Subject: Ankle exerciser for home rental

Hello,

We rent rehabilitation equipment to patients recovering at home from ankle surgery or a stroke. We need an ankle continuous passive motion device: a motorised splint that holds the lower leg and slowly rocks the foot up and down. We expect to take 2,000 a year. It is a mid-priced product, neither a bargain nor a hospital flagship.

It must move the ankle 40° each way from square, at up to 6° a second with slower settings. It needs 18 N·m in normal running and a peak of 35 N·m for stiff ankles. Beyond that it must give way and not force the joint.

Patients use it lying down with the leg level, or sitting with the lower leg sloping by up to 60°. Either leg must fit, with a foot up to 300 mm long and 105 mm wide and a calf up to 400 mm round. The lower leg and foot weigh up to 6 kg. The calf rest must take 100 N at its middle without the machine tipping, at any slope.

One person carries it to the bedside, so keep it under 9 kg, and it mustn't swing open on the way. Without its hand control, it may take up 700 mm in length, 240 mm in width and 500 mm in height throughout its movement.

The patient needs a hand-held control with a stop. If the control's connection breaks, the machine must stop too, and a carer needs a stop on the machine itself. Fingers must be kept out of the drive, and any cover over it must bear a hand pressing with 100 N.

We already stock 24 V, 48 W medical adapters with a 5.5 × 2.5 mm barrel plug; please use those. The machine lives indoors and is wiped down between patients.

Regards,
Rental equipment purchasing

# The design

**What the brief works out to**

- The ankle swings 80°. The top speed of 6°/s is one turn a minute, so even 35 N·m takes only 35 × 0.105 = 3.7 W at the foot. Force and geometry settle the drive, not power.
- The middle of the calf rest lies 207 mm from the ankle. There 100 N puts 21 N·m on whatever holds the slope.
- Either leg must fit, so the leg supports are symmetrical.

**Design decisions**

1. **Everything turns about the ankle.** Stand, drive housing, calf trough and foot tray nest from outside to inside on the same axis. A through shaft would cross the patient's ankle, so there are two short stainless bolts with 8 mm bores round them. The axis is 150 mm above the floor. At 60° of slope with the toes fully down, the tray's toe still clears the floor by 18 mm.

2. **The drive pushes from under the calf.** A gearmotor at the ankle is the obvious alternative. With 171 mm over the cheeks, the 240 mm limit leaves 34 mm a side for motor and reducer, and it would drive only one wall of the tray. A bought 24 V linear actuator fits lengthwise under the calf and pushes both walls through two lugs at the heel.

3. **The lever is long enough to miss the heel.** A 50 mm stroke would need a lever of about 50 / (2 sin 40°) = 39 mm. That pin would lie inside the heel, and 35 N·m would take 900 N. I put the rod pin 91 mm below the axis and 17 mm toward the sole, a radius of 92.6 mm. The swing takes 242.7 to 361.6 mm between pins, and the actuator gives 242 to 362 mm.

4. **Force and speed at the ankle.**
   - On the full lever the controller holds the push to 380 N, against a rated 750 N. That is 380 × 0.0926 = 35 N·m.
   - At full dorsiflexion about 69 mm of lever is left, and with the toes fully down 74 mm. There 380 N would give only 26 and 28 N·m, so the controller raises the push as the lever shrinks, to 35 / 0.069 = 507 N and 35 / 0.074 = 473 N. Running at 18 N·m takes at most 18 / 0.069 = 261 N.
   - At 10 mm/s the slowest point gives 10 / 92.6 rad/s, or 6.2°/s. The controller keeps to 2, 4 or 6°/s.
   - The tray turns on bronze bushes. At 640 N, the second cut-out's highest limit, each sees 320 / (8 × 3.2) = 12.5 MPa between the bore's chamfers. The 6 mm clevis pins bend at 320 × 6.25 / 21.2 mm³ = 94 MPa. At full dorsiflexion the push passes 44 mm from the middle of each lug's weld; 40 mm long and 2 mm thick down one side, that sees 320 × 44 / 533 mm³ = 26 MPa.

5. **The slope is held by friction, and level by a pin.** Each of two wing nuts squeezes a housing wall between fibre washers, 60 mm from the axis. With 1,300 N each and friction of 0.35, four faces hold 4 × 1,300 × 0.35 × 0.06 = 109 N·m. The leg section and its load need about 26 N·m. Arc slots stop the tilt at 0 and 60°. A spring plunger enters one clamp plate by 3 mm at level, so the machine stays shut when carried.

6. **No prop under the knee end.** Level, the housing stands on its own rear feet. Raised, only the stand carries. A folding prop would steady it, but adds a part that the patient must set for each slope. Instead the stand's floor runs on under the housing, with its rear feet 230 mm behind the axis. The middle of the rest, √(207² + 66²) = 217 mm from the axis, never passes them. A floor that ended with the cheeks would put them at 134 mm. At 15° the load would then act 83 mm behind them, or 8.3 N·m, against some 4.3 N·m from the machine's weight, and even a 6 kg lower leg, 59 N, could tip it. The longer floor costs 0.4 kg. Flanges 21 to 33 mm high stiffen its edges: with 100 N and the machine's own 80 N all on the rear feet, they see 180 × 76 / 1,590 mm³ = 9 MPa, and the floor between foot and flange 90 × 21 / 31 mm³ = 61 MPa.

7. **Room for the limb.** From heel pad to toe the tray offers 338 mm. Between the foot strap's runs it is 118 mm wide. The trough has 130 mm between its cushions and about 125 mm inside the calf strap's runs; a 400 mm calf is 127 mm across if round, so it has to give by some 2 mm. The straps are hook-and-loop webbing, threaded through slots or sewn to a strap that is. The liners are closed-cell foam, which can be wiped.

8. **The drive is shut off from fingers at the front.** A bent guard closes the housing just behind the actuator's nose. The tube swings in a slot, and a 70 mm rubber disc travels with it and keeps that slot covered. With the rod in, 242.7 − 208 − 9 = 25.7 mm is left between nose and lugs. A hand pressing on the guard's ramp acts some 20 mm behind its two 40 mm feet: 100 × 20 / 30 mm³ = 67 MPa in 1.5 mm steel.

9. **Two separate limits and two stops.** The motor bridge limits its current to 0.96 A near square, rising to 1.14 A at full dorsiflexion. A second monitor drops a self-holding relay at 1.1 A, rising alike to 1.32 A: 480 to 640 N, or about 44 N·m. Its limit is set straight by the actuator's potentiometer, so that a controller fault can't raise both. The handset's stop key is an opening contact in the relay's holding circuit, so a broken cord acts like a press. A latching stop button sits in the far wall. The motor takes at most 24 × 1.14 = 27 W of the adapter's 48 W.

10. **Sheet steel suits 2,000 a year.** Pressing dies for pieces over 300 mm long would be dear at this volume, so the frame is laser cut and bent. The stand is 2.5 mm because its cheeks stand free; the tray is 2 mm; housing, trough and guard are 1.5 mm.

**Making the pieces**

- Stand, housing, trough, tray and guard: laser, bending (the trough's large bends over a radius punch), powder coat. Pivot holes and bush seats are reamed in jigs, so that both sides line up.
- Tail plate, ears, heel plate and lugs: laser-cut S235, welded before coating. Each pair of ears or lugs is drilled in line once it is welded to its plate.
- Clamp plates: 4 mm S235, drilled, with a ground ramp for the lock pin, then zinc.
- Pivot bolts, sleeves and bushes: turned.
- Board cover and handset shells: ABS, moulded without slides.
- Feet and keypad: pressed rubber and silicone. Liners, pads and straps: die cut.
- Bought: actuator, plunger, switches, power socket, connectors, cord fittings, pins and fasteners.

**Leads**

- The adapter plugs into the far wall, so no mains enters the frame.
- The actuator's lead and the handset's cord run along the floor into the board cover. A clamp holds the handset's cord against a pull of up to 100 N.
- No wire crosses to the moving tray.

**Assembly and service**

1. Weld, ream and coat the frame; press in nuts, standoffs and the lock.
2. Fit feet, grommet, power socket and switches to the housing.
3. Lower in the actuator and pin its tail; fit board, leads, cover, guard and rubber disc.
4. Press in the pivot sleeves with the clamp plates on them.
5. Set the housing in the stand; fit studs and wing nuts while it is open above.
6. Fit pads and straps to the trough, and bushes, liners and straps to the tray. Screw in the trough, add the tray, fit the pivot bolts, then pin the rod to the lugs.
7. For service, four screws free the trough, which swings up and uncovers the drive.

**Check against the brief**

- Swing of 40° each way: met at nominal sizes, with only 0.7 and 0.4 mm of stroke spare at the ends. Bending and welding tolerances can use that up, so they must be added up from pin to pin, and if they exceed it, a longer stroke chosen and the tail pin moved back to suit the longer actuator; the end angles are to be tested.
- 18 N·m running: met over the whole swing.
- 35 N·m peak: not shown yet. 380 × 0.0926 near square, 507 × 0.069 at full dorsiflexion and 473 × 0.074 with the toes fully down each give 35 N·m, but leave nothing for the weight of tray and foot or for friction in the bushes. Both must be worked out and allowed for in the push limits; the actuator's 750 N leaves room.
- Giving way at the limit: **missed**. The push is capped, but the self-locking screw can't yield to the foot. Both current limits are to be tested. Beyond 35 N·m, a force-sensing pin at the actuator's tail must make the controller run the rod the way the foot pushes, in or out, as far as the swing goes; its speed in a spasm is to be tested. The pin, its lead and amplifier, and the control are still to be worked out, and the model has none of them.
- 6°/s: met by geometry, at 6.2°/s; speed under load to be tested, and a faster actuator is needed if it falls below 6°/s.
- Slope of 0 to 60°: met.
- 100 N on the calf rest: met by calculation at every slope. The load comes at most 217 mm behind the axis, and the stand's rear feet are at 230 mm.
- 6 kg lower leg and foot: met for tipping. They weigh 59 N and, even all on the ball of the foot, act at most √(76² + 130²) = 151 mm ahead of the axis; the front feet are at 166 mm.
- Foot size: met by dimension. Calf size: to be tested, since the largest calf presses against the strap's runs.
- Under 9 kg: design figure 8 kg, which is what the pieces add up to. To be weighed.
- Space: met, at about 630 mm long, 216 mm wide and 450 mm high at the worst positions.
- Carrying shut: the lock is there; to be tested.
- Stops and broken cord: provided; to be tested. The screw locks itself, so after a stop the foot is freed by opening the straps.
- Fingers: rigid gaps round the exposed drive are 25 mm or more, though the disc's soft rim comes within 9 mm of the stand. The narrow gaps between the nested walls still need a test finger. At the knee end a gap 18 mm high on each side, between tail plate and trough, lets a finger in: **missed** there, until the tail plate is raised to close it.
- 100 N on the guard: met by calculation. Even at the ramp's rear edge it sees 100 × 27 / 30 mm³ = 90 MPa, and DC01 yields at 140 MPa or more. The rubber disc isn't shown to bear it: it laps the slot by only 2.5 mm at the ends of the swing, and must be stiffened or lap further, then be tested.
- Adapter: met.
- Wiping down: to be tested, webbing above all.
- Mid-range price at 2,000 a year: not costed.

I won't release the machine for hire until the giving way is in and the gap at the knee end is closed, and until the giving way, the push at both ends of the swing and the stand's footing are tested.

design.py (build123d, millimetres) builds the pieces and their assembly, and ends with product, the parts list, where each made piece names the folder of its shop programs. Its other words: bodies: what moves as one, the first standing still; joins: how the copies of a body hold; joints: a tree, each at 0 in the pose drawn; after: joints that move first; holds_by: the pair that keeps a setting, or hand, or load; stops: copies that meet at the end of a range; loops: pins that close a linkage; cables: drawn only; order: each copy with the way it comes from, and how far; show: about six seconds of the product at work; comes_out: pulls right out; carries: the load of its use; yearly: how many are made in a year; spec: the ratings, loads, sizes and flows of such a product; drives: what moves each axis; tools: tool points with their payload. Part 1 of 3:

FILE: design.py
"""Ankle continuous passive motion trainer.

A stand, a drive housing, a calf trough and a foot tray nest on two bolts at the ankle axis. A linear actuator under
the calf rocks the tray by two lugs under its heel. The leg section tilts in the stand and is clamped by two wing nuts.
"""
from math import asin, atan2, cos, degrees, dist, hypot, radians, sin, sqrt, tan

from build123d import *

# x runs toward the knee. The sheet pieces have their origin on the ankle axis; the tray's z runs from heel to toe.
# An outline is a row of marks (x, y, r): it passes round each at radius r, to the left if r is positive.

# ---- Axes
AXIS_Z = 150  # ankle axis above the floor
TRAY_ANGLE = 30
ANKLE_SWING = 40  # each way from square
TILT_SWING = 60  # leg section, from level
PIVOT_D = 8  # H7 in stand, sleeves, trough and bushes
PIVOT_PLAY = 0.4  # along the axis, beside each sleeve and bush; the coats take 0.16 of it
WASHER_T, M4_WASHER_T = 1.6, 0.8  # ISO 7089; the fibre washers are as thick as an M6 one

# ---- Stand
FOOT_H = 4
STAND_T, STAND_Y, STAND_Z = 2.5, 85.5, FOOT_H - AXIS_Z
STAND_FRONT, STAND_REAR = -186, 239  # so far back that the load on the trough's middle never passes the rear feet
CHEEK_ROOT = STAND_Z + 2 * STAND_T  # where the bend ends; inside radii are one thickness
CHEEK = [(STAND_FRONT, CHEEK_ROOT, 0), (STAND_REAR, CHEEK_ROOT, 0), (STAND_REAR - 12, -137, 12), (170, -14, -100), (-158, -146, 250),  # a low flange runs on to the rear feet, under the cord grommet
         (0, 0, 35), (-80, -23, -48), (-136, 30, -125), (-149, -144, 37)]
CHEEK_VENT_W = 10
CHEEK_VENTS = [((-58, -113), (-56, -126)), ((-8, -80), (1, -125)), ((17, -63), (30, -125))]
CHEEK_SLIT_W = 3.5
CHEEK_SLITS = [[(-173, -133, 0), (-142, -145, -33), (-89, -95, 0)], [(-81, -93, 0), (-125, 6, 108), (-24, -34, 0)]]
CHEEK_DROP = [(-104, -127, 1.5), (-85, -124.5, 5)]
CHEEK_STAR = ((-29, -109), 15, 8.5, 0)  # centre, tip radius, root radius, angle of one tip
FOOT_HOLE, FOOT_HEAD, FOOT_HEAD_H, FOOT_D, FOOT_Y = 10, 12, 3, 18, 63
STAND_FEET = [(x, y) for x in (STAND_FRONT + 20, STAND_REAR - FOOT_D / 2) for y in (-FOOT_Y, FOOT_Y)]

# ---- Tilt clamp and level lock
CLAMP_AT = (50, -33)
CLAMP_R, CLAMP_ANGLE = hypot(*CLAMP_AT), degrees(atan2(CLAMP_AT[1], CLAMP_AT[0]))
CLAMP_D, CLAMP_PITCH, CLAMP_HOLE, CLAMP_SLOT, CLAMP_END_PLAY, FRICTION_D = 6, 1, 7, 7.5, 0.25, 18
WING_SPAN, WING_H, WING_T, WING_BOSS, WING_BOSS_TOP, WING_BOSS_H = 33, 17, 2.3, 13, 10, 8  # DIN 315 M6
STUD_L = 20  # ISO 7380 M6, set fast in the clamp plate from inside
WING_ANGLE = 75
LOCK_AT = (87, -50)
LOCK_PIN, LOCK_HOLE, LOCK_SEAT, LOCK_PRESS, LOCK_BODY, LOCK_BODY_H, LOCK_REACH, LOCK_TRAVEL = 5, 6, 9, 0.08, 12, 11, 6.1, 5
RING_R, RING_WIRE, RING_OUT = 10.5, 1.6, 18

# ---- Drive housing
HOUSING_T, HOUSING_Y, HOUSING_Z = 1.5, STAND_Y - STAND_T - WASHER_T, -138
HOUSING_FRONT, HOUSING_REAR, HOUSING_TOP, HOUSING_STEP = 35, 298, -37, -85
HOUSING_FLOOR, HOUSING_ROOT = HOUSING_Z + HOUSING_T, HOUSING_Z + 2 * HOUSING_T
HOUSING_SIDE = [(HOUSING_FRONT, HOUSING_ROOT, 0), (HOUSING_REAR, HOUSING_ROOT, 0), (HOUSING_REAR - 2, HOUSING_STEP - 2, 2), (290.5, HOUSING_STEP, 0),
                (240, HOUSING_TOP - 50, 50), (84, HOUSING_TOP + 28, -28), (0, 0, 30), (-9, -57, 17), (-15, -124, -50)]
GROMMET_AT, GROMMET_HOLE, GROMMET_D, GROMMET_BORE, GROMMET_LIP = (219, -91), 30, 36, 24, 2.2
GROMMET_SLITS, GROMMET_SLIT_L, GROMMET_SLIT_W = 6, 7, 0.4
FLOOR_NOTCH_TO, FLOOR_NOTCH_W, FLOOR_NOTCH_R = 93, 76, 6  # nose and shutter come down over it, and not onto the floor
HOUSING_FOOT_X, HOUSING_FOOT_Y = HOUSING_REAR - 11, 55
HOUSING_FEET = [(HOUSING_FOOT_X, y) for y in (-HOUSING_FOOT_Y, HOUSING_FOOT_Y)]
SADDLE_Y, SADDLE_W, SADDLE_L = 37, 16, 26  # two tabs of the tail plate carry the trough near its walls, and leave the tail pin open from above
SADDLE_IN, SADDLE_OUT = SADDLE_Y - SADDLE_W / 2, SADDLE_Y + SADDLE_W / 2
SADDLE_SCREWS = [(HOUSING_REAR - 16, y) for y in (-SADDLE_Y, SADDLE_Y)]
M3_STANDOFF_HOLE, M4_NUT_HOLE, M6_STANDOFF_HOLE = 4.2, 5.4, 8.7  # self-clinching parts
M3_CLEAR, M4_CLEAR, M4_LOOSE, M6_CLEAR = 3.2, 4.5, 5.5, 6.6

# ---- Clamp plate, inside the housing wall
PLATE_T, PLATE_Y = 4, HOUSING_Y - HOUSING_T - WASHER_T
PLATE = [(0, 0, 12), (*CLAMP_AT, FRICTION_D / 2), (*LOCK_AT, 8)]
RAMP_WAY, RAMP_ANGLE, RAMP_FROM, RAMP_TO, RAMP_R = 55, 20, 4, 12.5, 4.5  # it lifts the lock's pin, which stands 3 deep, as the leg section comes down

# ---- Calf trough
TROUGH_T, TROUGH_Z, TROUGH_R = 1.5, -67, 20.5
TROUGH_STANDOFF = 12
TROUGH_Y = HOUSING_Y - HOUSING_T - TROUGH_STANDOFF + TROUGH_T
TROUGH_FRONT, TROUGH_REAR, TROUGH_ROOT = 120, 295, TROUGH_Z + TROUGH_T + TROUGH_R
TROUGH_SCREW = (102, -60)
TROUGH_SIDE = [(TROUGH_FRONT, TROUGH_ROOT, 0), (TROUGH_REAR, TROUGH_ROOT, 0), (242, -39, 53), (174, -150, 182), (101, 330, -300), (0, 0, 43.5),
               (48, -49, 11), (*TROUGH_SCREW, 11), (TROUGH_FRONT - 3, TROUGH_ROOT + 2, -3)]
TROUGH_STAR = ((115, -8), 17.5, 8.5, -90)
TROUGH_WINDOW = [(138, -41, 1), (195, -39, 3), (189, -34, 9), (158, -60, 28)]
TROUGH_SLOT_W = 5
SLING_UPPER, SLING_LOWER = 12.5, -25
SLING_SLOTS = [((33, z), (83, z)) for z in (SLING_UPPER, SLING_LOWER)]
CALF_SLOT = ((226, -14), (274, -16))
SCALE_T, SCALE_IN, SCALE_OUT, SCALE_HALF, SCALE_ZERO = 0.5, 34, 42.5, 59, 25  # its zero lies that far ahead of upright
TICK_STEP, TICK_LAST, TICK_W, TICK_DEEP = 5, 55, 0.3, 0.3

# ---- Pivot sleeves, between trough and cheeks
PIVOT_SEAT, PLATE_BORE, PIVOT_JOURNAL, PIVOT_FLANGE = 12, 14, 13.9, 18
PIVOT_SPIGOT_L, PIVOT_JOURNAL_L = HOUSING_T + WASHER_T - PIVOT_PLAY, WASHER_T + PLATE_T + PIVOT_PLAY
PIVOT_FLANGE_H = HOUSING_Y - HOUSING_T - PIVOT_JOURNAL_L - TROUGH_Y - PIVOT_PLAY

# ---- Foot tray
TRAY_T, TRAY_Y, SOLE, HEEL, TOE = 2, 66, -84, -65, 284
TRAY_ROOT = SOLE + 2 * TRAY_T
TRAY_SIDE = [(TRAY_ROOT, TOE, 0), (TRAY_ROOT, HEEL, 0), (-39, HEEL + 10, 10), (3, -55, -30), (0, 0, 22), (9, 44, -17), (-74, TOE - 16, 16)]
TRAY_SLOT_W, TRAY_SLOT_L, TRAY_SLOT_LEAN = 6, 48, 10
TRAY_SLOTS = [(-56, 9.5), (-58, 68), (-49, 105)]
TRAY_VENT_W, TRAY_VENT_X, TRAY_VENT_LEAN = 7.5, -63, 12.5
TRAY_VENTS = [(143, 20), (159, 17), (207, 7), (223, 4)]  # place along the sole, length
TOE_VENT = (239, 251)
TRAY_STAR = ((-59, 184), 11.5, 5.5, -58)
POINTER_R, POINTER_L, POINTER_W = 47, 7.5, 4.5
BUSH_SEAT, BUSH_PRESS, BUSH_COLLAR, BUSH_SPIGOT, BUSH_LEAD = 10, 0.04, 16, TRAY_T + 0.4, 0.3
BUSH_COLLAR_H = TROUGH_Y - TROUGH_T - TRAY_Y - PIVOT_PLAY
BOLT_HEAD, BOLT_HEAD_H, BOLT_RIM, BOLT_CROWN, BOLT_KEY, BOLT_KEY_DEEP, BOLT_PILOT, BOLT_PILOT_DEEP = 16, 4.5, 1, 8, 5, 3, 5.1, 3.5
BOLT_SHOULDER, BOLT_GRIP = PIVOT_D - 0.07, STAND_Y - TRAY_Y + BUSH_SPIGOT + 0.5  # the screw's washer seats on its end, and leaves room for the coats
BOLT_THREAD, BOLT_PITCH, BOLT_TAP_L, BOLT_DRILL_L, BOLT_LEAD, CHAMFER = 4, 0.7, 9, 11, 0.7, 0.4
RETAINER_D, RETAINER_T = 12, 1  # ISO 7093 M4

# ---- Drive
FORK_T, FORK_GAP, PIN_HOLE, EYE_R = 3, 17.5, 6.1, 9
FORK_Y = FORK_GAP / 2 + FORK_T
PIN_D, PIN_L, CROSS_HOLE, CROSS_HOLE_AT = 6, 30, 1.6, 26.8  # ISO 2341 B
R_CLIP_D, R_CLIP_L = 1.2, 26
HEEL_PLATE_END, HEEL_PLATE_T = -38, 5
HEEL_PLATE_TOP = HEEL + HEEL_PLATE_T
ROD_PIN = (-17, -91)  # in the tray; so far forward that the whole drive stays below the trough's floor
LUG_FROM, LUG_STEP, LUG_PLAY = -78, HEEL_PLATE_END - 12, 0.2  # its step keys into a slot of the heel plate
HEEL_LUG = [(LUG_STEP, HEEL + FORK_T, 0), (LUG_STEP, HEEL, 0), (LUG_FROM, HEEL, 0), (LUG_FROM + 4, HEEL - 4, 4), (*ROD_PIN, EYE_R), (-13, -57, -25),
            (HEEL_PLATE_END, HEEL + FORK_T, 0)]
TAIL_PIN = (286, -113)
TAIL_FACE, SADDLE_ROOT = HOUSING_REAR - FORK_T, TROUGH_Z - 2 * FORK_T
EAR_HALF, EAR_TAB = 19, 10  # its tab keys into a slot of the tail plate
TAIL_EAR = [(x, TAIL_PIN[1] + z, r) for x, z, r in ((TAIL_FACE, -EAR_HALF, 0), (TAIL_FACE, -EAR_TAB, 0), (HOUSING_REAR, -EAR_TAB, 0), (HOUSING_REAR, EAR_TAB, 0), (TAIL_FACE, EAR_TAB, 0),
                                                   (TAIL_FACE, EAR_HALF, 0), (TAIL_FACE - 4, EAR_HALF - 4, 4), (TAIL_PIN[0], 0, EYE_R), (TAIL_FACE - 4, 4 - EAR_HALF, 4))]
ACTUATOR_SHUT, ACTUATOR_STROKE = 242, 120  # the swing takes 242.7 to 361.6; the end switches trip half a degree beyond it
ACTUATOR_EYE, ACTUATOR_ROD, ACTUATOR_TUBE, ACTUATOR_NOSE, ACTUATOR_CAP = 16, 16, 30, 208, 12
GEARBOX_FROM, GEARBOX_TO, GEARBOX_W, MOTOR_OFF, MOTOR_D, MOTOR_L = 13, 43, 41, 34, 36, 62
POT_D, POT_L = 22, 16  # the can of its potentiometer, which is geared to the screw
LEAD_OUT = (-(GEARBOX_FROM + GEARBOX_TO) / 2 - 5, -MOTOR_OFF - GEARBOX_W / 2 - 3, 0)  # near the tail pin, where the case moves least

# ---- Drive guard and shutter
# The guard shuts the housing's front just behind the actuator's nose. Ahead of the shutter, nothing rigid lies within 25 of nose, rod and lugs above or below.
SHUTTER_D, SHUTTER_T, SHUTTER_GRIP, SHUTTER_GAP = 70, 5, 0.5, 2  # it laps the slot by 2.5 at the ends of the swing
GUARD_T, GUARD_AT = 1.5, ACTUATOR_NOSE - ACTUATOR_CAP - SHUTTER_T - SHUTTER_GAP  # from the tail pin to the wall's front
GUARD_LEAN, GUARD_SLOPE = 6.3, 30  # the wall stands square to the actuator in mid-swing; the ramp leads from its crest down to the trough's floor
GUARD_SLOT_W, GUARD_SLOT_L, GUARD_SHOULDER = 34, 50, 18  # the tube swings 7.5 each way in the slot; the shoulders lie so far above its middle
GUARD_PLAY, GUARD_FOOT_L, GUARD_RELIEF = 1, 20, 2
GUARD_HALF, GUARD_NECK = HOUSING_Y - HOUSING_T - 2 * GUARD_PLAY, TROUGH_Y - TROUGH_T - GUARD_PLAY
GUARD_SCREWS = [(81, y) for y in (-58, 58)]

# ---- Straps, liners and pads; the straps run in straight lines and arcs, without creases
STRAP_T, STRAP_W, HEEL_STRAP_W, STRAP_LAP = 1.5, 45, 38, 0.5
TURN = 1.5 * STRAP_T  # the strap's middle round a slot's edge
JOG = 2 * TURN + STRAP_T  # from its run outside a wall to its run inside
LAYER = STRAP_T + STRAP_LAP  # from one layer of a lap to the next
CALF_STRAP_X, CALF_STRAP_Z, CALF_ARCH_Z, CALF_ARCH_R = 248.5, -14.3, -10, 58
CALF_TUCK = 80  # the calf strap's inner end runs so many degrees down the far side, and is let out for a large calf
SLING_X, SLING_SAG, SLING_R, SLING_LAP_R, SLING_LAP = 55.5, -38, 45, 120, 42  # the lap is in degrees
SLING_TOP, SLING_LOW = SLING_UPPER - (TROUGH_SLOT_W - STRAP_T) / 2, SLING_LOWER + (TROUGH_SLOT_W - STRAP_T) / 2
FOOT_STRAP_BACK, FOOT_ARCH_AT = -40.5, 2
FLAP_AT, FLAP_L, FLAP_R = 118, 22, 6  # the foot strap's loose end
HEEL_STRAP_UP, HEEL_STRAP_BACK, HEEL_STRAP_TAB = 4.5, -31.8, 35
INSTEP_AT, INSTEP_ANGLE, INSTEP_RISE, INSTEP_R, INSTEP_LAP = (-52, 8), 46, 106, 50, 55  # each half runs so many degrees down the other side
SOLE_LINER_T, SIDE_LINER_T, SIDE_LINER_FROM, PAD_T, CUSHION_T = 6, 2, 135, 6, 3
ANKLE_PAD_D, ANKLE_PAD_T = 34, 8  # round the pivot screws, whose heads lie 4 deep in it
CUSHION = [(208, -3, 5), (257, -3, 5), (257, 5, 5), (208, 22, 5)]

# ---- Electrics
INLET_AT, INLET_NECK, INLET_FLATS, INLET_DEEP, INLET_TAG_L = (268, -118), 12, 11, 14, 4.5  # for a 5.5 x 2.5 barrel plug
INLET_FLANGE, INLET_FLANGE_H, INLET_MOUTH, INLET_PIN, INLET_PLUG_L, INLET_NUT, INLET_NUT_H = 13.8, 2, 6.3, 2.45, 10, 14, 4.3
INLET_TAGS = [(0, 0), (0, 4), (0, -4)]  # centre pin, sleeve, and a contact that isn't used
SWITCH_AT, SWITCH_CUT, SWITCH_RIM, SWITCH_RIM_H, SWITCH_DEEP, SWITCH_TILT = (268, -88), (19.2, 13), (21, 15), 2, 12.5, 10
SWITCH_TABS, SWITCH_TAB_L = [(0, 0), (7, 0)], 7.5
STOP_AT, STOP_HOLE, STOP_RISE, STOP_TRAVEL, STOP_NECK, STOP_DEEP = (238, -82), 16.2, 27, 4, 9.5, 28
BAY_Y = 49  # middle of board and cover, on the far side
BOARD_AT, BOARD_L, BOARD_W, BOARD_T, STANDOFF_H = (156, BAY_Y), 80, 50, 1.6, 8
BOARD_HOLES = [(x, y) for x in (-36, 36) for y in (-21, 21)]
XH_PITCH, XH_HOLE, XH_H = 2.5, 1, 10  # JST XH
SOCKETS = {"supply": (12, 20, 2), "stop": (24, 20, 3), "actuator": (27, 4, 7), "handset": (22, -7, 10)}  # middle of the pins, poles
COVER_T, COVER_FRONT, COVER_REAR, COVER_W, COVER_H, COVER_CORNER, COVER_EDGE, COVER_DRAFT = 2, 111, 224, 58, 40, 7, 4, 3
COVER_EAR_R, COVER_NOTCH = 6.5, 6
SOUND_X, SOUND_SLITS, SOUND_PITCH, SOUND_W, SOUND_H, SOUND_DRAFT = 134, 5, 6, 3, 18, 1  # beside the buzzer, where the trough roofs them
COVER_SCREWS = [(COVER_FRONT - 7, BAY_Y), (COVER_REAR + 7, BAY_Y - 14)]
CLIP_REACH, CLIP_T, CORD_D, WIRE_D = 10.5, 1.2, 5, 1.8
CORD_Z = CLIP_T + CORD_D / 2  # the middle of a clipped cord, above the floor
CORD_NOTCHES, WIRES_Y = {"handset": 203, "actuator": 213}, 62  # where the leads go into the cover
CORD_RUNS = {"handset": 0, "actuator": -9}  # where they run along the floor, between motor and cover
CLIPS = {"actuator": ((165, -30), 0), "wires": ((255, WIRES_Y), -90)}  # the lead's place, and the way to the screw
ANCHOR_AT, ANCHOR_PITCH, ANCHOR_W, ANCHOR_EAR, ANCHOR_H = (145, -30), 20, 10, 3, 8  # the handset cord's clamp
ANCHOR_WAY, ANCHOR_RIB, ANCHOR_SQUEEZE = 6.5, 1.5, 1.2  # its two ribs press the cord so far flat against the floor

# ---- Handset: its head is at the origin, its shells part at z = 0
HANDSET_AT = (380, -10)
HANDSET = [(0, 0, 28), (-95, 0, 20)]
HANDSET_TAIL = HANDSET[1][0] - HANDSET[1][2]
SHELL_T, SHELL_TOP, SHELL_BOTTOM, SHELL_EDGE, DRAFT = 2, 10, 11, 6, 1.5
LIP_H, LIP_PLAY = 1.5, 0.1
FACE, FACE_T = [(2, 0, 18.5), (-92, 0, 10)], 0.5
KEYS = [(12, 0, 0), (-2.5, 12, 25), (-2.5, -12, -25), (-16, 0, 90)]  # x, y, angle
KEY_L, KEY_W, KEY_PLAY, KEY_RISE = 10.5, 6, 0.3, 1.5
LAMPS, LAMP_D = [(15.5, 7), (15.5, -7), (10.5, 10), (10.5, -10)], 1.6
SHELL_SCREWS = [(x, side * y) for x, y in ((6, 15.5), (-70, 10)) for side in (-1, 1)]
BOSS_D, BOSS_PILOT, SCREW_CLEAR, SCREW_WELL, WELL_BOSS, ROOT_R = 4.4, 1.7, 2.5, 4.8, 8, 0.5
MAT_R, MAT_T, SWITCH_GAP = 21, 1, 0.45
SWITCH_HEIGHTS = [1.5, 1.5, 1.5, 1.9]  # the last, the stop key, opens when it is pressed
MAT_POSTS = [(0, 0), (-12, 13), (-12, -13)]
KEY_BOARD = [(0, 0, 23), (-66, 0, 17)]
KEY_SOCKET = (-45, 10)  # x, poles; JST PH, side entry
PH_PITCH, PH_HOLE = 2, 0.75
SLEEVE_NECK = 8

UP, DOWN = (Align.CENTER, Align.CENTER, Align.MIN), (Align.CENTER, Align.CENTER, Align.MAX)


# ---------------------------------------------------------------- Sketch tools
def polar(r, angle, centre=(0, 0)):
    return centre[0] + r * cos(radians(angle)), centre[1] + r * sin(radians(angle))


def straights(marks):
    """Start, end and heading of the straight run from each mark to the next."""
    runs = []
    for (x0, y0, r0), (x1, y1, r1) in zip(marks, marks[1:]):
        heading = degrees(atan2(y1 - y0, x1 - x0) - asin((r1 - r0) / hypot(x1 - x0, y1 - y0)))
        runs.append((polar(r0, heading - 90, (x0, y0)), polar(r1, heading - 90, (x1, y1)), heading))
    return runs


def track(marks, closed=False):
    """The lines and arcs through a row of marks."""
    runs = straights([*marks, marks[0]] if closed else marks)
    with BuildLine() as path:
        for start, end, _ in runs:
            Line(start, end)
        for (_, end, heading), (start, _, _) in zip(runs, runs[1:] + runs[:closed]):
            if dist(end, start) > 1e-6:
                TangentArc(end, start, tangent=polar(1, heading))
    return path.line


def outline(marks):
    with BuildSketch() as sketch:
        make_face(track(marks, closed=True).edges())
    return sketch.sketch


def inset(marks, by):
    return [(x, y, r - by) for x, y, r in marks]


def band(marks, width, round_ends=False):
    """A strip of even width along an open row of marks."""
    left, right = inset(marks, width / 2), inset(marks, -width / 2)
    ends = [(straights(left)[i][j], straights(right)[i][j]) for i, j in ((0, 0), (-1, 1))]
    with BuildSketch() as sketch:
        with BuildLine():
            add(track(left))
            add(track(right))
            for end in ends:
                Line(*end)
        make_face()
        if round_ends:
            with Locations(marks[0][:2], marks[-1][:2]):
                Circle(width / 2)
    return sketch.sketch


def slot(start, end, width):
    return outline([(*start, width / 2), (*end, width / 2)])


def star(centre, tip, root, angle):
    with BuildSketch() as sketch:
        Polygon(*[polar(root if k % 2 else tip, angle + 36 * k, centre) for k in range(10)], align=None)
    return sketch.sketch


def channel(half, t, r):
    """Floor and both bends of a channel that opens toward +y, its underside on y = 0."""
    with BuildSketch() as sketch:
        add(band([(t / 2 - half, r + t + 1, 0), (r + t - half, r + t, r + t / 2), (half - r - t, r + t, r + t / 2), (half - t / 2, r + t + 1, 0)], t))
        with Locations((0, r + t)):
            Rectangle(3 * half, 2, align=(Align.CENTER, Align.MIN), mode=Mode.SUBTRACT)
    return sketch.sketch


def bend(centre, t, angle):
    """The quarter ring of a square bend, from angle to angle + 90."""
    with BuildSketch() as sketch:
        with Locations(Location(centre, angle)):
            Circle(2 * t)
            Circle(t, mode=Mode.SUBTRACT)
            Rectangle(2 * t, 2 * t, align=Align.MIN, mode=Mode.INTERSECT)
    return sketch.sketch


def sides(half, t):
    """The planes from which the near and the far wall of a channel are extruded."""
    return Plane.XZ.offset(half - t), Plane.XZ.offset(-half)


def both_halves(marks, middle=()):
    """A symmetric run from the marks of its first half."""
    return [*marks, *middle, *[(-x, y, r) for x, y, r in reversed(marks)]]


# ---------------------------------------------------------------- Stand
def stand_cheek():
    with BuildSketch() as cheek:
        add(outline(CHEEK))
        add([slot(*vent, CHEEK_VENT_W) for vent in CHEEK_VENTS], mode=Mode.SUBTRACT)
        add([band(slit, CHEEK_SLIT_W, round_ends=True) for slit in CHEEK_SLITS], mode=Mode.SUBTRACT)
        add([outline(CHEEK_DROP), star(*CHEEK_STAR)], mode=Mode.SUBTRACT)
        with Locations(CLAMP_AT):
            Circle(CLAMP_HOLE / 2, mode=Mode.SUBTRACT)
    return cheek.sketch


def stand_floor_holes():
    with BuildSketch() as holes:
        with Locations(*STAND_FEET):
            Circle(FOOT_HOLE / 2)
    return holes.sketch


def make_stand():
    with BuildPart() as stand:
        with BuildSketch(Plane.YZ.offset(STAND_FRONT)):
            with Locations((0, STAND_Z)):
                add(channel(STAND_Y, STAND_T, STAND_T))
        extrude(amount=STAND_REAR - STAND_FRONT)
        with BuildSketch(*sides(STAND_Y, STAND_T)):
            add(stand_cheek())
        extrude(amount=STAND_T)
        with BuildSketch(Plane.XY.offset(STAND_Z)):
            add(stand_floor_holes())
        extrude(amount=STAND_T, mode=Mode.SUBTRACT)
        with Locations(Plane.XZ):
            Hole(PIVOT_D / 2)
    return stand.part


def push_in_foot(height, sheet):
    """A rubber foot whose mushroom head is pulled through the floor; the floor's underside is z = 0."""
    with BuildPart() as foot:
        with BuildSketch(Plane.XZ):
            add(outline([(0, -height, 0), (FOOT_D / 2 - 1.5 - height / 8, 1.5 - height, 1.5), (FOOT_D / 2, 0, 0), (FOOT_HOLE / 2, 0, 0), (FOOT_HOLE / 2, sheet, 0),
                         (FOOT_HEAD / 2, sheet, 0), (FOOT_HEAD / 2 - 3, sheet + FOOT_HEAD_H - 2.5, 2.5), (0, sheet + FOOT_HEAD_H, 0)]))
        revolve(axis=Axis.Z)
    return foot.part


def make_stand_foot():
    return push_in_foot(FOOT_H, STAND_T)


def make_housing_foot():
    return push_in_foot(AXIS_Z + HOUSING_Z, HOUSING_T)


# ---------------------------------------------------------------- Tilt clamp and ankle pivots
def clamp_plate_blank():
    with BuildSketch() as blank:
        add([outline(PLATE[:2]), outline(PLATE[1:]), outline([PLATE[-1], (*polar(RAMP_TO - RAMP_R, RAMP_WAY, LOCK_AT), RAMP_R)])])
    return blank.sketch


def make_clamp_plate():
    """Hangs on the pivot sleeve and takes the level lock's pin. Its stud stands in the cheek's hole, and clocks it with the wing nut on or off."""
    with BuildPart() as plate:
        extrude(clamp_plate_blank(), amount=PLATE_T)
        split(bisect_by=Plane(Pos(*polar(RAMP_FROM, RAMP_WAY, LOCK_AT), PLATE_T) * Rot(0, 0, RAMP_WAY) * Rot(0, RAMP_ANGLE, 0)), keep=Keep.BOTTOM)
        for centre, d in (((0, 0), PLATE_BORE), (CLAMP_AT, CLAMP_D), (LOCK_AT, LOCK_HOLE)):
            with Locations(centre):
                Hole(d / 2)
    return plate.part


def make_pivot_bolt():
    """A headed pin, tapped at its end; the underside of its head is z = 0."""
    tip, drill = -BOLT_GRIP, BOLT_THREAD - BOLT_PITCH
    with BuildPart() as bolt:
        with BuildSketch(Plane.XZ):
            with BuildLine():
                shank = Polyline((BOLT_CROWN / 2, BOLT_HEAD_H), (0, BOLT_HEAD_H), (0, tip), (BOLT_SHOULDER / 2 - BOLT_LEAD, tip), (BOLT_SHOULDER / 2, tip + BOLT_LEAD),
                                 (BOLT_SHOULDER / 2, 0), (BOLT_HEAD / 2, 0), (BOLT_HEAD / 2, BOLT_RIM))
                RadiusArc(shank @ 1, shank @ 0, -BOLT_CROWN)
            make_face()
        revolve(axis=Axis.Z)
        with BuildSketch(Plane.XY.offset(BOLT_HEAD_H)):
            RegularPolygon(BOLT_KEY / 2, 6, major_radius=False)
        extrude(amount=-BOLT_KEY_DEEP, mode=Mode.SUBTRACT)
        with Locations((0, 0, BOLT_HEAD_H - BOLT_PILOT_DEEP)):  # the pilot hole, with its point
            Cylinder(BOLT_PILOT / 2, BOLT_PILOT_DEEP, align=UP, mode=Mode.SUBTRACT)
            Cone(0, BOLT_PILOT / 2, 0.3 * BOLT_PILOT, align=DOWN, mode=Mode.SUBTRACT)
        with Locations((0, 0, tip)):
            Cylinder(BOLT_THREAD / 2, BOLT_TAP_L, align=UP, mode=Mode.SUBTRACT)
        with Locations((0, 0, tip + BOLT_DRILL_L)):  # the tap drill's hole, with its point
            Cylinder(drill / 2, BOLT_DRILL_L, align=DOWN, mode=Mode.SUBTRACT)
            Cone(drill / 2, 0, 0.3 * drill, align=UP, mode=Mode.SUBTRACT)
    return bolt.part


def make_pivot_sleeve():
    """Pressed into the housing wall, whose inner face is z = 0, it bears on the bolt and keeps the clamp plate behind its flange"""
    with BuildPart() as sleeve:
        Cylinder((PIVOT_SEAT + BUSH_PRESS) / 2, PIVOT_SPIGOT_L, align=DOWN)
        Cylinder(PIVOT_JOURNAL / 2, PIVOT_JOURNAL_L, align=UP)
        with Locations((0, 0, PIVOT_JOURNAL_L)):
            Cylinder(PIVOT_FLANGE / 2, PIVOT_FLANGE_H, align=UP)
        Hole(PIVOT_D / 2)
        chamfer(sleeve.edges().group_by(Axis.Z)[0], BUSH_LEAD)
        chamfer(sleeve.edges().group_by(Axis.Z)[-1], CHAMFER)
    return sleeve.part


def make_pivot_bush():
    """Its collar spaces the tray from the trough; the tray's outer face is z = 0."""
    with BuildPart() as bush:
        Cylinder(BUSH_COLLAR / 2, BUSH_COLLAR_H, align=UP)
        Cylinder((BUSH_SEAT + BUSH_PRESS) / 2, BUSH_SPIGOT, align=DOWN)
        Hole(PIVOT_D / 2)
        chamfer(bush.edges().group_by(Axis.Z)[0], BUSH_LEAD)
        chamfer(bush.edges().group_by(Axis.Z)[-1], CHAMFER)
    return bush.part


# ---------------------------------------------------------------- Drive housing
def housing_side():
    short = degrees(((CLAMP_SLOT - CLAMP_D) / 2 - CLAMP_END_PLAY) / CLAMP_R)
    slot_angles = (CLAMP_ANGLE - short, CLAMP_ANGLE - TILT_SWING / 2, CLAMP_ANGLE - TILT_SWING + short)
    with BuildSketch() as side:
        add(outline(HOUSING_SIDE))
        SlotArc(Edge.make_three_point_arc(*[polar(CLAMP_R, a) for a in slot_angles]), CLAMP_SLOT, mode=Mode.SUBTRACT)  # its ends stop the tilt
        with Locations(TROUGH_SCREW):
            Circle(M6_CLEAR / 2, mode=Mode.SUBTRACT)
    return side.sketch


def housing_near_side():
    with BuildSketch() as side:
        add(housing_side())
        with Locations(GROMMET_AT):
            Circle(GROMMET_HOLE / 2, mode=Mode.SUBTRACT)
    return side.sketch


def inlet_neck(play=0):
    """Two flats keep the inlet from turning."""
    with BuildSketch() as neck:
        Circle((INLET_NECK + play) / 2)
        Rectangle(2 * INLET_NECK, INLET_FLATS + play, mode=Mode.INTERSECT)
    return neck.sketch


def housing_far_side():
    with BuildSketch() as side:
        add(housing_side())
        with Locations(STOP_AT):
            Circle(STOP_HOLE / 2, mode=Mode.SUBTRACT)
        with Locations(SWITCH_AT):
            Rectangle(*SWITCH_CUT, mode=Mode.SUBTRACT)
        with Locations(INLET_AT):
            add(inlet_neck(0.2), mode=Mode.SUBTRACT)
    return side.sketch


STANDOFFS = [(BOARD_AT[0] + x, BOARD_AT[1] + y) for x, y in BOARD_HOLES]
CLIP_SCREWS = [polar(CLIP_REACH, angle, centre) for centre, angle in CLIPS.values()]
ANCHOR_SCREWS = [polar(ANCHOR_PITCH / 2, angle, ANCHOR_AT) for angle in (0, 180)]
FLOOR_NUTS = [*CLIP_SCREWS, *ANCHOR_SCREWS, *COVER_SCREWS, *GUARD_SCREWS]


def housing_floor_holes():
    with BuildSketch() as holes:
        for centres, d in ((HOUSING_FEET, FOOT_HOLE), (STANDOFFS, M3_STANDOFF_HOLE), (FLOOR_NUTS, M4_NUT_HOLE)):
            with Locations(*centres):
                Circle(d / 2)
        with Locations((HOUSING_FRONT, 0)):
            RectangleRounded(2 * (FLOOR_NOTCH_TO - HOUSING_FRONT), FLOOR_NOTCH_W, FLOOR_NOTCH_R)
    return holes.sketch


def make_housing():
    with BuildPart() as housing:
        with BuildSketch(Plane.YZ.offset(HOUSING_FRONT)):
            with Locations((0, HOUSING_Z)):
                add(channel(HOUSING_Y, HOUSING_T, HOUSING_T))
        extrude(amount=HOUSING_REAR - HOUSING_FRONT)
        for plane, side in zip(sides(HOUSING_Y, HOUSING_T), (housing_near_side(), housing_far_side())):
            with BuildSketch(plane):
                add(side)
            extrude(amount=HOUSING_T)
        with BuildSketch(Plane.XY.offset(HOUSING_Z)):
            add(housing_floor_holes())
        extrude(amount=HOUSING_T, mode=Mode.SUBTRACT)
        with Locations(Plane.XZ):
            Hole(PIVOT_SEAT / 2)
        with Locations(Plane.XZ.offset(HOUSING_Y).location * Pos(*LOCK_AT)):
            Hole(LOCK_SEAT / 2, HOUSING_T)
    return housing.part


def tail_wall():
    """Seen along x: y across, z up. Its lower corners clear the housing's bends."""
    half = HOUSING_Y - HOUSING_T
    with BuildSketch() as wall:
        add(outline(both_halves([(half - HOUSING_T, HOUSING_FLOOR, 0), (half, HOUSING_ROOT, 0), (half - 2, HOUSING_STEP - 2, 2), (SADDLE_OUT + 8, HOUSING_STEP + 8, -8),
                                 (SADDLE_OUT, SADDLE_ROOT, 0), (SADDLE_IN, SADDLE_ROOT, 0), (SADDLE_IN - 2, SADDLE_ROOT - 1, -2)])))
        with Locations(*[(side * (FORK_Y - FORK_T / 2), TAIL_PIN[1]) for side in (-1, 1)]):
            Rectangle(FORK_T + LUG_PLAY, 2 * EAR_TAB + LUG_PLAY, mode=Mode.SUBTRACT)
    return wall.sketch


def tail_saddle():
    root, edge = TAIL_FACE - FORK_T, HOUSING_REAR - SADDLE_L
    with BuildSketch() as tabs:
        with Locations((0, -SADDLE_Y), (0, SADDLE_Y)):
            add(outline([(root, -SADDLE_W / 2, 0), (root, SADDLE_W / 2, 0), (edge + 4, SADDLE_W / 2 - 4, 4), (edge + 4, 4 - SADDLE_W / 2, 4)]))
        with Locations(*SADDLE_SCREWS):
            Circle(M4_NUT_HOLE / 2, mode=Mode.SUBTRACT)
    return tabs.sketch


def make_tail_plate():
    """Welded into the housing's knee end, it takes the actuator's push and carries the trough."""
    with BuildPart() as plate:
        with BuildSketch(Plane.YZ.offset(TAIL_FACE)):
            add(tail_wall())
        extrude(amount=FORK_T)
        with BuildSketch(*sides(SADDLE_OUT, SADDLE_W)):
            add(bend((TAIL_FACE - FORK_T, SADDLE_ROOT), FORK_T, 0))
        extrude(amount=SADDLE_W)
        with BuildSketch(Plane.XY.offset(TROUGH_Z - FORK_T)):
            add(tail_saddle())
        extrude(amount=FORK_T)
    return plate.part


def make_tail_ear():
    """Two are welded to the tail plate, and take the actuator's tail between them"""
    with BuildPart() as ear:
        extrude(outline(TAIL_EAR), amount=FORK_T)
        with Locations(TAIL_PIN):
            Hole(PIN_HOLE / 2)
    return ear.part


def cover_body(wall=0):
    """The board cover's outside, or its room inside a wall; the housing's floor is z = 0."""
    with BuildPart() as body:
        with BuildSketch():
            with Locations(((COVER_FRONT + COVER_REAR) / 2, BAY_Y)):
                RectangleRounded(COVER_REAR - COVER_FRONT - 2 * wall, COVER_W - 2 * wall, COVER_CORNER - wall)
        extrude(amount=COVER_H - wall, taper=COVER_DRAFT)
        fillet(body.edges().group_by(Axis.Z)[-1], COVER_EDGE - wall)
    return body.part


def cover_outside():
    with BuildPart() as outside:
        add(cover_body())
        with BuildSketch():
            add([slot((x, y), (BOARD_AT[0], y), 2 * COVER_EAR_R) for x, y in COVER_SCREWS])
        extrude(amount=COVER_T)
        roots = outside.edges(Select.NEW).filter_by(Axis.Y)
        fillet(roots, COVER_T / 2)
    return outside.part


def cover_notch(width, height, draft):
    """Open at the floor, and round about a centre at that height."""
    foot = width / 2 + height * tan(radians(draft))
    return outline([(-foot, 0, 0), (foot, 0, 0), (0, height, width / 2)])


def make_board_cover():
    """A hood that sheds drips; the leads go in through three notches at the floor. It lifts off once the drive guard is out"""
    notch = cover_notch(COVER_NOTCH, CORD_Z, COVER_DRAFT)
    with BuildPart() as cover:
        add(cover_outside())
        add(cover_body(COVER_T), mode=Mode.SUBTRACT)
        with BuildSketch(Plane.XZ.offset(COVER_W / 2 - BAY_Y)):
            with Locations(*[(x, 0) for x in CORD_NOTCHES.values()]):
                add(notch)
            with Locations((SOUND_X, 0)):
                with GridLocations(SOUND_PITCH, 0, SOUND_SLITS, 1):
                    add(cover_notch(SOUND_W, SOUND_H, SOUND_DRAFT))
        with BuildSketch(Plane.YZ.offset(COVER_REAR)):
            with Locations((WIRES_Y, 0)):
                add(notch)
        extrude(amount=-2 * COVER_T, mode=Mode.SUBTRACT)
        with Locations(*COVER_SCREWS):
            Hole(M4_CLEAR / 2)
    return cover.part


# ---------------------------------------------------------------- Drive guard
def on_guard(up, ahead=0):
    """A point so far up the guard's wall from the middle of its slot, and so far ahead of its front."""
    return polar(up, 90 - GUARD_LEAN, polar(GUARD_AT + ahead, 180 - GUARD_LEAN, TAIL_PIN))


def on_ramp(along, above=0):
    """A point so far up the ramp from the edge of the trough's floor, and so far above its top."""
    return polar(above, 90 - GUARD_SLOPE, polar(along, 180 - GUARD_SLOPE, (TROUGH_FRONT, TROUGH_Z + TROUGH_T)))


def ahead_of_guard(point):
    return (point[0] - TAIL_PIN[0]) * cos(radians(180 - GUARD_LEAN)) + (point[1] - TAIL_PIN[1]) * sin(radians(GUARD_LEAN)) - GUARD_AT


# Where the two bends begin: up the ramp, and up the wall
RAMP_END = -(ahead_of_guard(on_ramp(0, -2 * GUARD_T)) + 2 * GUARD_T) / cos(radians(GUARD_SLOPE - GUARD_LEAN))
GUARD_CREST = on_ramp(RAMP_END, -2 * GUARD_T)
GUARD_TOP = dist(GUARD_CREST, on_guard(0, -2 * GUARD_T))
GUARD_BOTTOM = (HOUSING_FLOOR + 2 * GUARD_T - on_guard(0, GUARD_T)[1]) / cos(radians(GUARD_LEAN))
GUARD_HEEL = on_guard(GUARD_BOTTOM, GUARD_T)
GUARD_RUN = [(*on_ramp(GUARD_PLAY, -GUARD_T / 2), 0), (*GUARD_CREST, 1.5 * GUARD_T), (*GUARD_HEEL, -1.5 * GUARD_T), (GUARD_HEEL[0] - GUARD_FOOT_L, HOUSING_FLOOR + GUARD_T / 2, 0)]


def guard_openings():
    """On the wall, x up and y across: the tube's slot, the gap between the feet, and the room for the trough's walls."""
    with BuildSketch() as openings:
        SlotOverall(GUARD_SLOT_L, GUARD_SLOT_W)
        with Locations((GUARD_BOTTOM + GUARD_RELIEF, 0)):
            RectangleRounded(2 * GUARD_FOOT_L, FLOOR_NOTCH_W, GUARD_RELIEF / 2, align=(Align.MAX, Align.CENTER))
        with Locations(*[(GUARD_SHOULDER, side * GUARD_HALF) for side in (-1, 1)]):
            RectangleRounded(GUARD_SLOT_L, 2 * (GUARD_HALF - GUARD_NECK), GUARD_RELIEF, align=(Align.MIN, Align.CENTER))
    return openings.sketch


def make_drive_guard():
    """The housing's front wall, screwed to its floor; its top runs back as a ramp to the trough's floor"""
    x, z = on_guard(0)
    up, ahead = polar(1, 90 - GUARD_LEAN), polar(1, 180 - GUARD_LEAN)
    with BuildPart() as guard:
        extrude(Plane.XZ * band(GUARD_RUN, GUARD_T), amount=GUARD_HALF, both=True)
        with BuildSketch(Plane((x, 0, z), x_dir=(up[0], 0, up[1]), z_dir=(ahead[0], 0, ahead[1]))):
            add(guard_openings())
        extrude(amount=2 * GUARD_FOOT_L, both=True, mode=Mode.SUBTRACT)
        with Locations(*GUARD_SCREWS):
            Hole(M4_CLEAR / 2)
    return guard.part


def shutter_blank():
    with BuildSketch() as blank:
        Circle(SHUTTER_D / 2)
        Circle((ACTUATOR_TUBE - SHUTTER_GRIP) / 2, mode=Mode.SUBTRACT)
    return blank.sketch


def make_shutter():
    """A rubber disc, stretched over the actuator's nose cap onto the tube; it swings with the tube and keeps the guard's slot shut"""
    with BuildPart() as shutter:
        extrude(shutter_blank(), amount=SHUTTER_T)
    return shutter.part


# ---------------------------------------------------------------- Calf trough
def trough_side():
    with BuildSketch() as side:
        add(outline(TROUGH_SIDE))
        add([star(*TROUGH_STAR), outline(TROUGH_WINDOW)], mode=Mode.SUBTRACT)
        add([slot(*ends, TROUGH_SLOT_W) for ends in (*SLING_SLOTS, CALF_SLOT)], mode=Mode.SUBTRACT)
        with Locations(TROUGH_SCREW):
            Circle(M6_STANDOFF_HOLE / 2, mode=Mode.SUBTRACT)
    return side.sketch


def trough_floor_holes(screw=M4_LOOSE):
    with BuildSketch() as holes:
        with Locations(*SADDLE_SCREWS):
            Circle(screw / 2)
    return holes.sketch


def make_trough():
    """With its four screws out it swings up on the pivot bolts, and lays the drive and the board's cover open."""
    with BuildPart() as trough:
        with BuildSketch(Plane.YZ.offset(TROUGH_FRONT)):
            with Locations((0, TROUGH_Z)):
                add(channel(TROUGH_Y, TROUGH_T, TROUGH_R))
        extrude(amount=TROUGH_REAR - TROUGH_FRONT)
        with BuildSketch(*sides(TROUGH_Y, TROUGH_T)):
            add(trough_side())
        extrude(amount=TROUGH_T)
        with BuildSketch(Plane.XY.offset(TROUGH_Z)):
            add(trough_floor_holes())
        extrude(amount=TROUGH_T, mode=Mode.SUBTRACT)
        with Locations(Plane.XZ):
            Hole(PIVOT_D / 2)
    return trough.part


def scale_blank():
    with BuildSketch() as blank:
        Circle(SCALE_OUT)
        Circle(SCALE_IN, mode=Mode.SUBTRACT)
        Polygon((0, 0), polar(3 * SCALE_OUT, -SCALE_HALF), polar(3 * SCALE_OUT, SCALE_HALF), align=None, mode=Mode.INTERSECT)
    return blank.sketch


def scale_ticks():
    """Angle, inner and outer radius: longest at zero, long at each ten degrees."""
    return [(a, SCALE_OUT - (7.5 if a == 0 else 5.5 if a % 10 == 0 else 3.5), SCALE_OUT - 1) for a in range(-TICK_LAST, TICK_LAST + 1, TICK_STEP)]


def make_scale():
    with BuildPart() as dial:
        extrude(scale_blank(), amount=SCALE_T)
        with BuildSketch(Plane.XY.offset(SCALE_T)):
            add([slot(polar(inner, a), polar(outer, a), TICK_W) for a, inner, outer in scale_ticks()])
        extrude(amount=-TICK_DEEP, mode=Mode.SUBTRACT)
    return dial.part


# ---------------------------------------------------------------- Foot tray
def tray_vents():
    with BuildSketch() as vents:
        add([slot((TRAY_VENT_X, z), polar(length, TRAY_VENT_LEAN, (TRAY_VENT_X, z)), TRAY_VENT_W) for z, length in TRAY_VENTS])
        add([slot(*[(TRAY_VENT_X, z) for z in TOE_VENT], TRAY_VENT_W), star(*TRAY_STAR)])
    return vents.sketch


def tray_side():
    with BuildSketch() as side:
        add(outline(TRAY_SIDE))
        add(tray_vents(), mode=Mode.SUBTRACT)
        with Locations(*TRAY_SLOTS):
            SlotCenterToCenter(TRAY_SLOT_L, TRAY_SLOT_W, rotation=90 + TRAY_SLOT_LEAN, mode=Mode.SUBTRACT)
        with Locations(Location((0, 0), 90 + SCALE_ZERO)):  # the pointer
            Polygon((POINTER_R, 0), (POINTER_R + POINTER_L, -POINTER_W / 2), (POINTER_R + POINTER_L, POINTER_W / 2), align=None, mode=Mode.SUBTRACT)
    return side.sketch


def make_tray():
    with BuildPart() as tray:
        with BuildSketch(Plane.XY.offset(HEEL)):
            with Locations(Location((SOLE, 0), -90)):
                add(channel(TRAY_Y, TRAY_T, TRAY_T))
        extrude(amount=TOE - HEEL)
        with BuildSketch(*sides(TRAY_Y, TRAY_T)):
            add(tray_side())
        extrude(amount=TRAY_T)
        with Locations(Plane.XZ):
            Hole(BUSH_SEAT / 2)
    return tray.part


def heel_plate_blank():
    with BuildSketch() as blank:
        with Locations((SOLE + TRAY_T, 0)):
            Rectangle(HEEL_PLATE_END - SOLE - TRAY_T, 2 * (TRAY_Y - TRAY_T), align=(Align.MIN, Align.CENTER))
        chamfer(blank.vertices().group_by(Axis.X)[0], TRAY_T)  # clears the tray's bends
        with Locations(*[(LUG_STEP - LUG_PLAY, side * (FORK_Y - FORK_T / 2)) for side in (-1, 1)]):
            Rectangle(HEEL_PLATE_END - SOLE, FORK_T + LUG_PLAY, align=(Align.MIN, Align.CENTER), mode=Mode.SUBTRACT)
    return blank.sketch


def make_heel_plate():
    """Lies across the tray's heel end, and spreads the lugs' load into sole and walls"""
    with BuildPart() as plate:
        extrude(heel_plate_blank(), amount=HEEL_PLATE_T)
    return plate.part


def make_heel_lug():
    """Two are welded under the heel plate, and take the actuator's rod between them. In dorsiflexion they come out from behind the cheeks"""
    with BuildPart() as lug:
        extrude(outline(HEEL_LUG), amount=FORK_T)
        with Locations(ROD_PIN):
            Hole(PIN_HOLE / 2)
    return lug.part


# ---------------------------------------------------------------- Liners and pads, of closed-cell foam
def pad(blank, thickness):
    with BuildPart() as foam:
        extrude(blank, amount=thickness)
    return foam.part


def sole_liner_blank():
    with BuildSketch() as blank:
        with Locations((HEEL_PLATE_TOP + 3, 0)):  # clear of the weld; it stands 5 proud of the toe
            RectangleRounded(TOE - HEEL_PLATE_TOP + 2, 2 * (TRAY_Y - TRAY_T - SIDE_LINER_T), 3, align=(Align.MIN, Align.CENTER))
    return blank.sketch


def make_sole_liner():
    return pad(sole_liner_blank(), SOLE_LINER_T)


def side_liner_blank():
    with BuildSketch() as blank:
        add(outline(TRAY_SIDE))
        with Locations((SOLE, SIDE_LINER_FROM)):
            Rectangle(-SOLE, TOE, align=Align.MIN, mode=Mode.INTERSECT)
        add(tray_vents(), mode=Mode.SUBTRACT)
    return blank.sketch


def make_side_liner():
    return pad(side_liner_blank(), SIDE_LINER_T)


def heel_pad_blank():
    start = SOLE + TRAY_T + SOLE_LINER_T
    with BuildSketch() as blank:
        with Locations((start, 0)):
            RectangleRounded(HEEL_PLATE_END - start, 2 * (TRAY_Y - 8), 6, align=(Align.MIN, Align.CENTER))
    return blank.sketch


def make_heel_pad():
    return pad(heel_pad_blank(), PAD_T)


PAD_W, PAD_REAR, PAD_CORNER, PAD_BEND, PAD_HOLE = 2 * (TROUGH_Y - TROUGH_T - TROUGH_R), TROUGH_REAR + 2, 8, 16, 10
PAD_KNEE = TROUGH_FRONT + PAD_BEND * tan(radians(GUARD_SLOPE / 2))

PAD_TONGUE = round(RAMP_END) + 2  # up the guard's ramp, to its crest
CALF_PAD = [(*polar(PAD_T / 2, 90 - GUARD_SLOPE, polar(PAD_TONGUE, 180 - GUARD_SLOPE, (TROUGH_FRONT, 0))), 0), (PAD_KNEE, PAD_BEND, PAD_BEND - PAD_T / 2), (PAD_REAR, PAD_T / 2, 0)]


def make_calf_pad():
    """It is stuck to the trough, whose floor is z = 0, and its front end lies loose on the guard's ramp."""
    with BuildPart() as foam:
        extrude(Plane.XZ * band(CALF_PAD, PAD_T), amount=PAD_W / 2, both=True)
        across = foam.edges().filter_by(lambda edge: abs(edge.length - PAD_T) < 0.01)
        fillet(across, PAD_CORNER)
        extrude(trough_floor_holes(PAD_HOLE), amount=PAD_T, mode=Mode.SUBTRACT)
    return foam.part


def ankle_pad_blank():
    with BuildSketch() as blank:
        Circle(ANKLE_PAD_D / 2)
        Circle(RETAINER_D / 2 + 0.5, mode=Mode.SUBTRACT)
    return blank.sketch


def make_ankle_pad():
    return pad(ankle_pad_blank(), ANKLE_PAD_T)


def make_side_cushion():
    return pad(outline(CUSHION), CUSHION_T)


# ---------------------------------------------------------------- Straps, of webbing with hooks on one face and loops on the other; their x lies across the machine
def through_slot(wall, at):
    """From inside the near wall, out through a slot and on along the outside."""
    outer = wall + STRAP_T / 2
    return [(JOG - outer - TURN, at + TURN, -TURN), (TURN - outer, at - TURN, TURN)]


def closed_strap(inner, under, arch_at, arch_r, tuck):
    """Round the back of a channel and over the limb, where its ends overlap."""
    lower = arch_r - LAYER
    near, far = (lower - inner, arch_at), (inner - arch_r, arch_at)
    tail = polar(4, 235, polar(arch_r, 145, near))
    return [off_arc(far, lower, 90 - tuck, -1), (*far, lower), (*near, lower), *under, (*far, arch_r), (*near, arch_r), (*tail, 0)]


def off_arc(centre, r, angle, run=1):
    """The end of a strap that leaves an arc at that angle and runs straight on, anticlockwise if run is positive."""
    return *polar(run, angle + 90, polar(r, angle, centre)), 0


def behind_sole(back, slack):
    corner = 2 * TRAY_T + STRAP_T / 2
    return both_halves([*through_slot(TRAY_Y, 0), (2 * TRAY_T - TRAY_Y, back + corner, corner)], [(0, back - slack + 250, 250)])


TROUGH_CORNER = (TROUGH_T + TROUGH_R - TROUGH_Y, TROUGH_ROOT, TROUGH_R + TROUGH_T + STRAP_T / 2)
TRAY_RUN, TROUGH_RUN = TRAY_Y + STRAP_T / 2 - JOG, TROUGH_Y + STRAP_T / 2 - JOG  # a strap's middle inside the wall
CALF_STRAP = closed_strap(TROUGH_RUN, both_halves([*through_slot(TROUGH_Y, CALF_STRAP_Z), TROUGH_CORNER]), CALF_ARCH_Z, CALF_ARCH_R, CALF_TUCK)
FOOT_ARCH, FOOT_ARCH_R = (LAYER / 2, FOOT_ARCH_AT), TRAY_RUN + LAYER / 2
FOOT_STRAP = [off_arc(FOOT_ARCH, FOOT_ARCH_R, FLAP_AT, -FLAP_L), (*FOOT_ARCH, FOOT_ARCH_R), *behind_sole(FOOT_STRAP_BACK, 5),
              (*FOOT_ARCH, FOOT_ARCH_R - LAYER), off_arc(FOOT_ARCH, FOOT_ARCH_R - LAYER, 180, 10)]
HEEL_STRAP = [(-TRAY_RUN, HEEL_STRAP_TAB, 0), *behind_sole(HEEL_STRAP_BACK, 2), (TRAY_RUN, HEEL_STRAP_TAB, 0)]
INSTEP_RUN, INSTEP_AT_R = TRAY_RUN - STRAP_T, INSTEP_RISE - INSTEP_R
INSTEP_NEAR, INSTEP_FAR = (INSTEP_R - INSTEP_RUN - LAYER, INSTEP_AT_R), (INSTEP_RUN - INSTEP_R, INSTEP_AT_R)
INSTEP_STRAP = [(INSTEP_RUN, 0, 0), (*INSTEP_FAR, INSTEP_R), (*INSTEP_NEAR, INSTEP_R), off_arc(INSTEP_NEAR, INSTEP_R, 90 + INSTEP_LAP)]
INSTEP_TONGUE = [off_arc(INSTEP_FAR, INSTEP_R - LAYER, 90 - INSTEP_LAP, -1), (*INSTEP_FAR, INSTEP_R - LAYER), (*INSTEP_NEAR, INSTEP_R - LAYER), (-INSTEP_RUN, 0, 0)]
SLING_BAR = [(-TROUGH_RUN - TURN, SLING_TOP - TURN, TURN), (TURN - TROUGH_RUN - JOG, SLING_TOP - TURN, TURN), (TURN - TROUGH_RUN - JOG, SLING_LOW + TURN, TURN)]
SLING_UNDER = (0, SLING_SAG - LAYER + SLING_LAP_R)
SLING = [off_arc(SLING_UNDER, SLING_LAP_R, -90 - SLING_LAP / 2, -1), (*SLING_UNDER, SLING_LAP_R), *[(-x, z, r) for x, z, r in reversed(SLING_BAR)], (0, SLING_SAG + SLING_R, -SLING_R),
         *SLING_BAR, (*SLING_UNDER, SLING_LAP_R + LAYER), off_arc(SLING_UNDER, SLING_LAP_R + LAYER, -90 + SLING_LAP / 2 - 3)]


def strap(run, width, tip=0):
    """With a tip radius, the corners of its first end are rounded."""
    with BuildPart() as webbing:
        extrude(band(run, STRAP_T), amount=width / 2, both=True)
        if tip:
            fillet(webbing.edges().filter_by(lambda edge: dist(tuple(edge.center())[:2], run[0][:2]) < 0.01), tip)
    return webbing.part


def make_calf_strap():
    return strap(CALF_STRAP, STRAP_W)


def make_ankle_sling():
    """A belt round the bars between the slots: its upper run cradles the ankle, and its ends lap 85 underneath."""
    return strap(SLING, STRAP_W)


def make_foot_strap():
    return strap(FOOT_STRAP, STRAP_W, FLAP_R)


def make_heel_strap():
    return strap(HEEL_STRAP, HEEL_STRAP_W)


def make_instep_strap():
    """Sewn to the heel strap's far tab; over the instep it laps the tongue by 115."""
    return strap(INSTEP_STRAP, HEEL_STRAP_W)


def make_instep_tongue():
    """Sewn to the heel strap's near tab."""
    return strap(INSTEP_TONGUE, HEEL_STRAP_W)


# ---------------------------------------------------------------- Boards
def socket_pins(x, y, poles):
    return [(x + (k - (poles - 1) / 2) * XH_PITCH, y) for k in range(poles)]


def make_control_board():
    with BuildPart() as board:
        with BuildSketch():
            RectangleRounded(BOARD_L, BOARD_W, 2)
            with Locations(*BOARD_HOLES):
                Circle(M3_CLEAR / 2, mode=Mode.SUBTRACT)
            with Locations(*[pin for socket in SOCKETS.values() for pin in socket_pins(*socket)]):
                Circle(XH_HOLE / 2, mode=Mode.SUBTRACT)
        extrude(amount=BOARD_T)
    return board.part


def make_key_board():
    with BuildPart() as board:
        with BuildSketch():
            add(outline(KEY_BOARD))
            with Locations(*SHELL_SCREWS):
                Circle(SCREW_CLEAR / 2, mode=Mode.SUBTRACT)
            with Locations((KEY_SOCKET[0], 0)):
                with GridLocations(0, PH_PITCH, 1, KEY_SOCKET[1]):
                    Circle(PH_HOLE / 2, mode=Mode.SUBTRACT)
        extrude(amount=BOARD_T)
    return board.part


# ---------------------------------------------------------------- Handset
def shell_body(height, wall=0):
    """The outside of a shell that rises from the parting (sinks, if height is negative), or its room inside a wall."""
    plane = Plane.XY if height > 0 else Plane.XY.rotated((180, 0, 0))
    with BuildPart() as body:
        extrude(plane * outline(inset(HANDSET, wall)), amount=abs(height) - wall, taper=DRAFT)
        fillet(body.edges().group_by(Axis.Z)[-1 if height > 0 else 0], SHELL_EDGE - wall)
    return body.part


def key_outlines(play=0):
    with BuildSketch() as keys:
        with Locations(*[Location((x, y), angle) for x, y, angle in KEYS]):
            SlotOverall(KEY_L + 2 * play, KEY_W + 2 * play)
    return keys.sketch


def face_openings():
    with BuildSketch() as openings:
        add(key_outlines(KEY_PLAY))
        with Locations(*LAMPS):
            Circle(LAMP_D / 2)
    return openings.sketch


def top_shell_outside():
    with BuildPart() as outside:
        add(shell_body(SHELL_TOP))
        extrude(Plane.XY.offset(SHELL_TOP) * outline(inset(FACE, -0.1)), amount=-FACE_T, mode=Mode.SUBTRACT)
    return outside.part


def boss_roots(part, z):
    """The circles in which the screw bosses meet a shell's floor."""
    return [e for e in part.edges().filter_by(GeomType.CIRCLE) if any(dist(e.arc_center, (x, y, z)) < 0.01 for x, y in SHELL_SCREWS)]
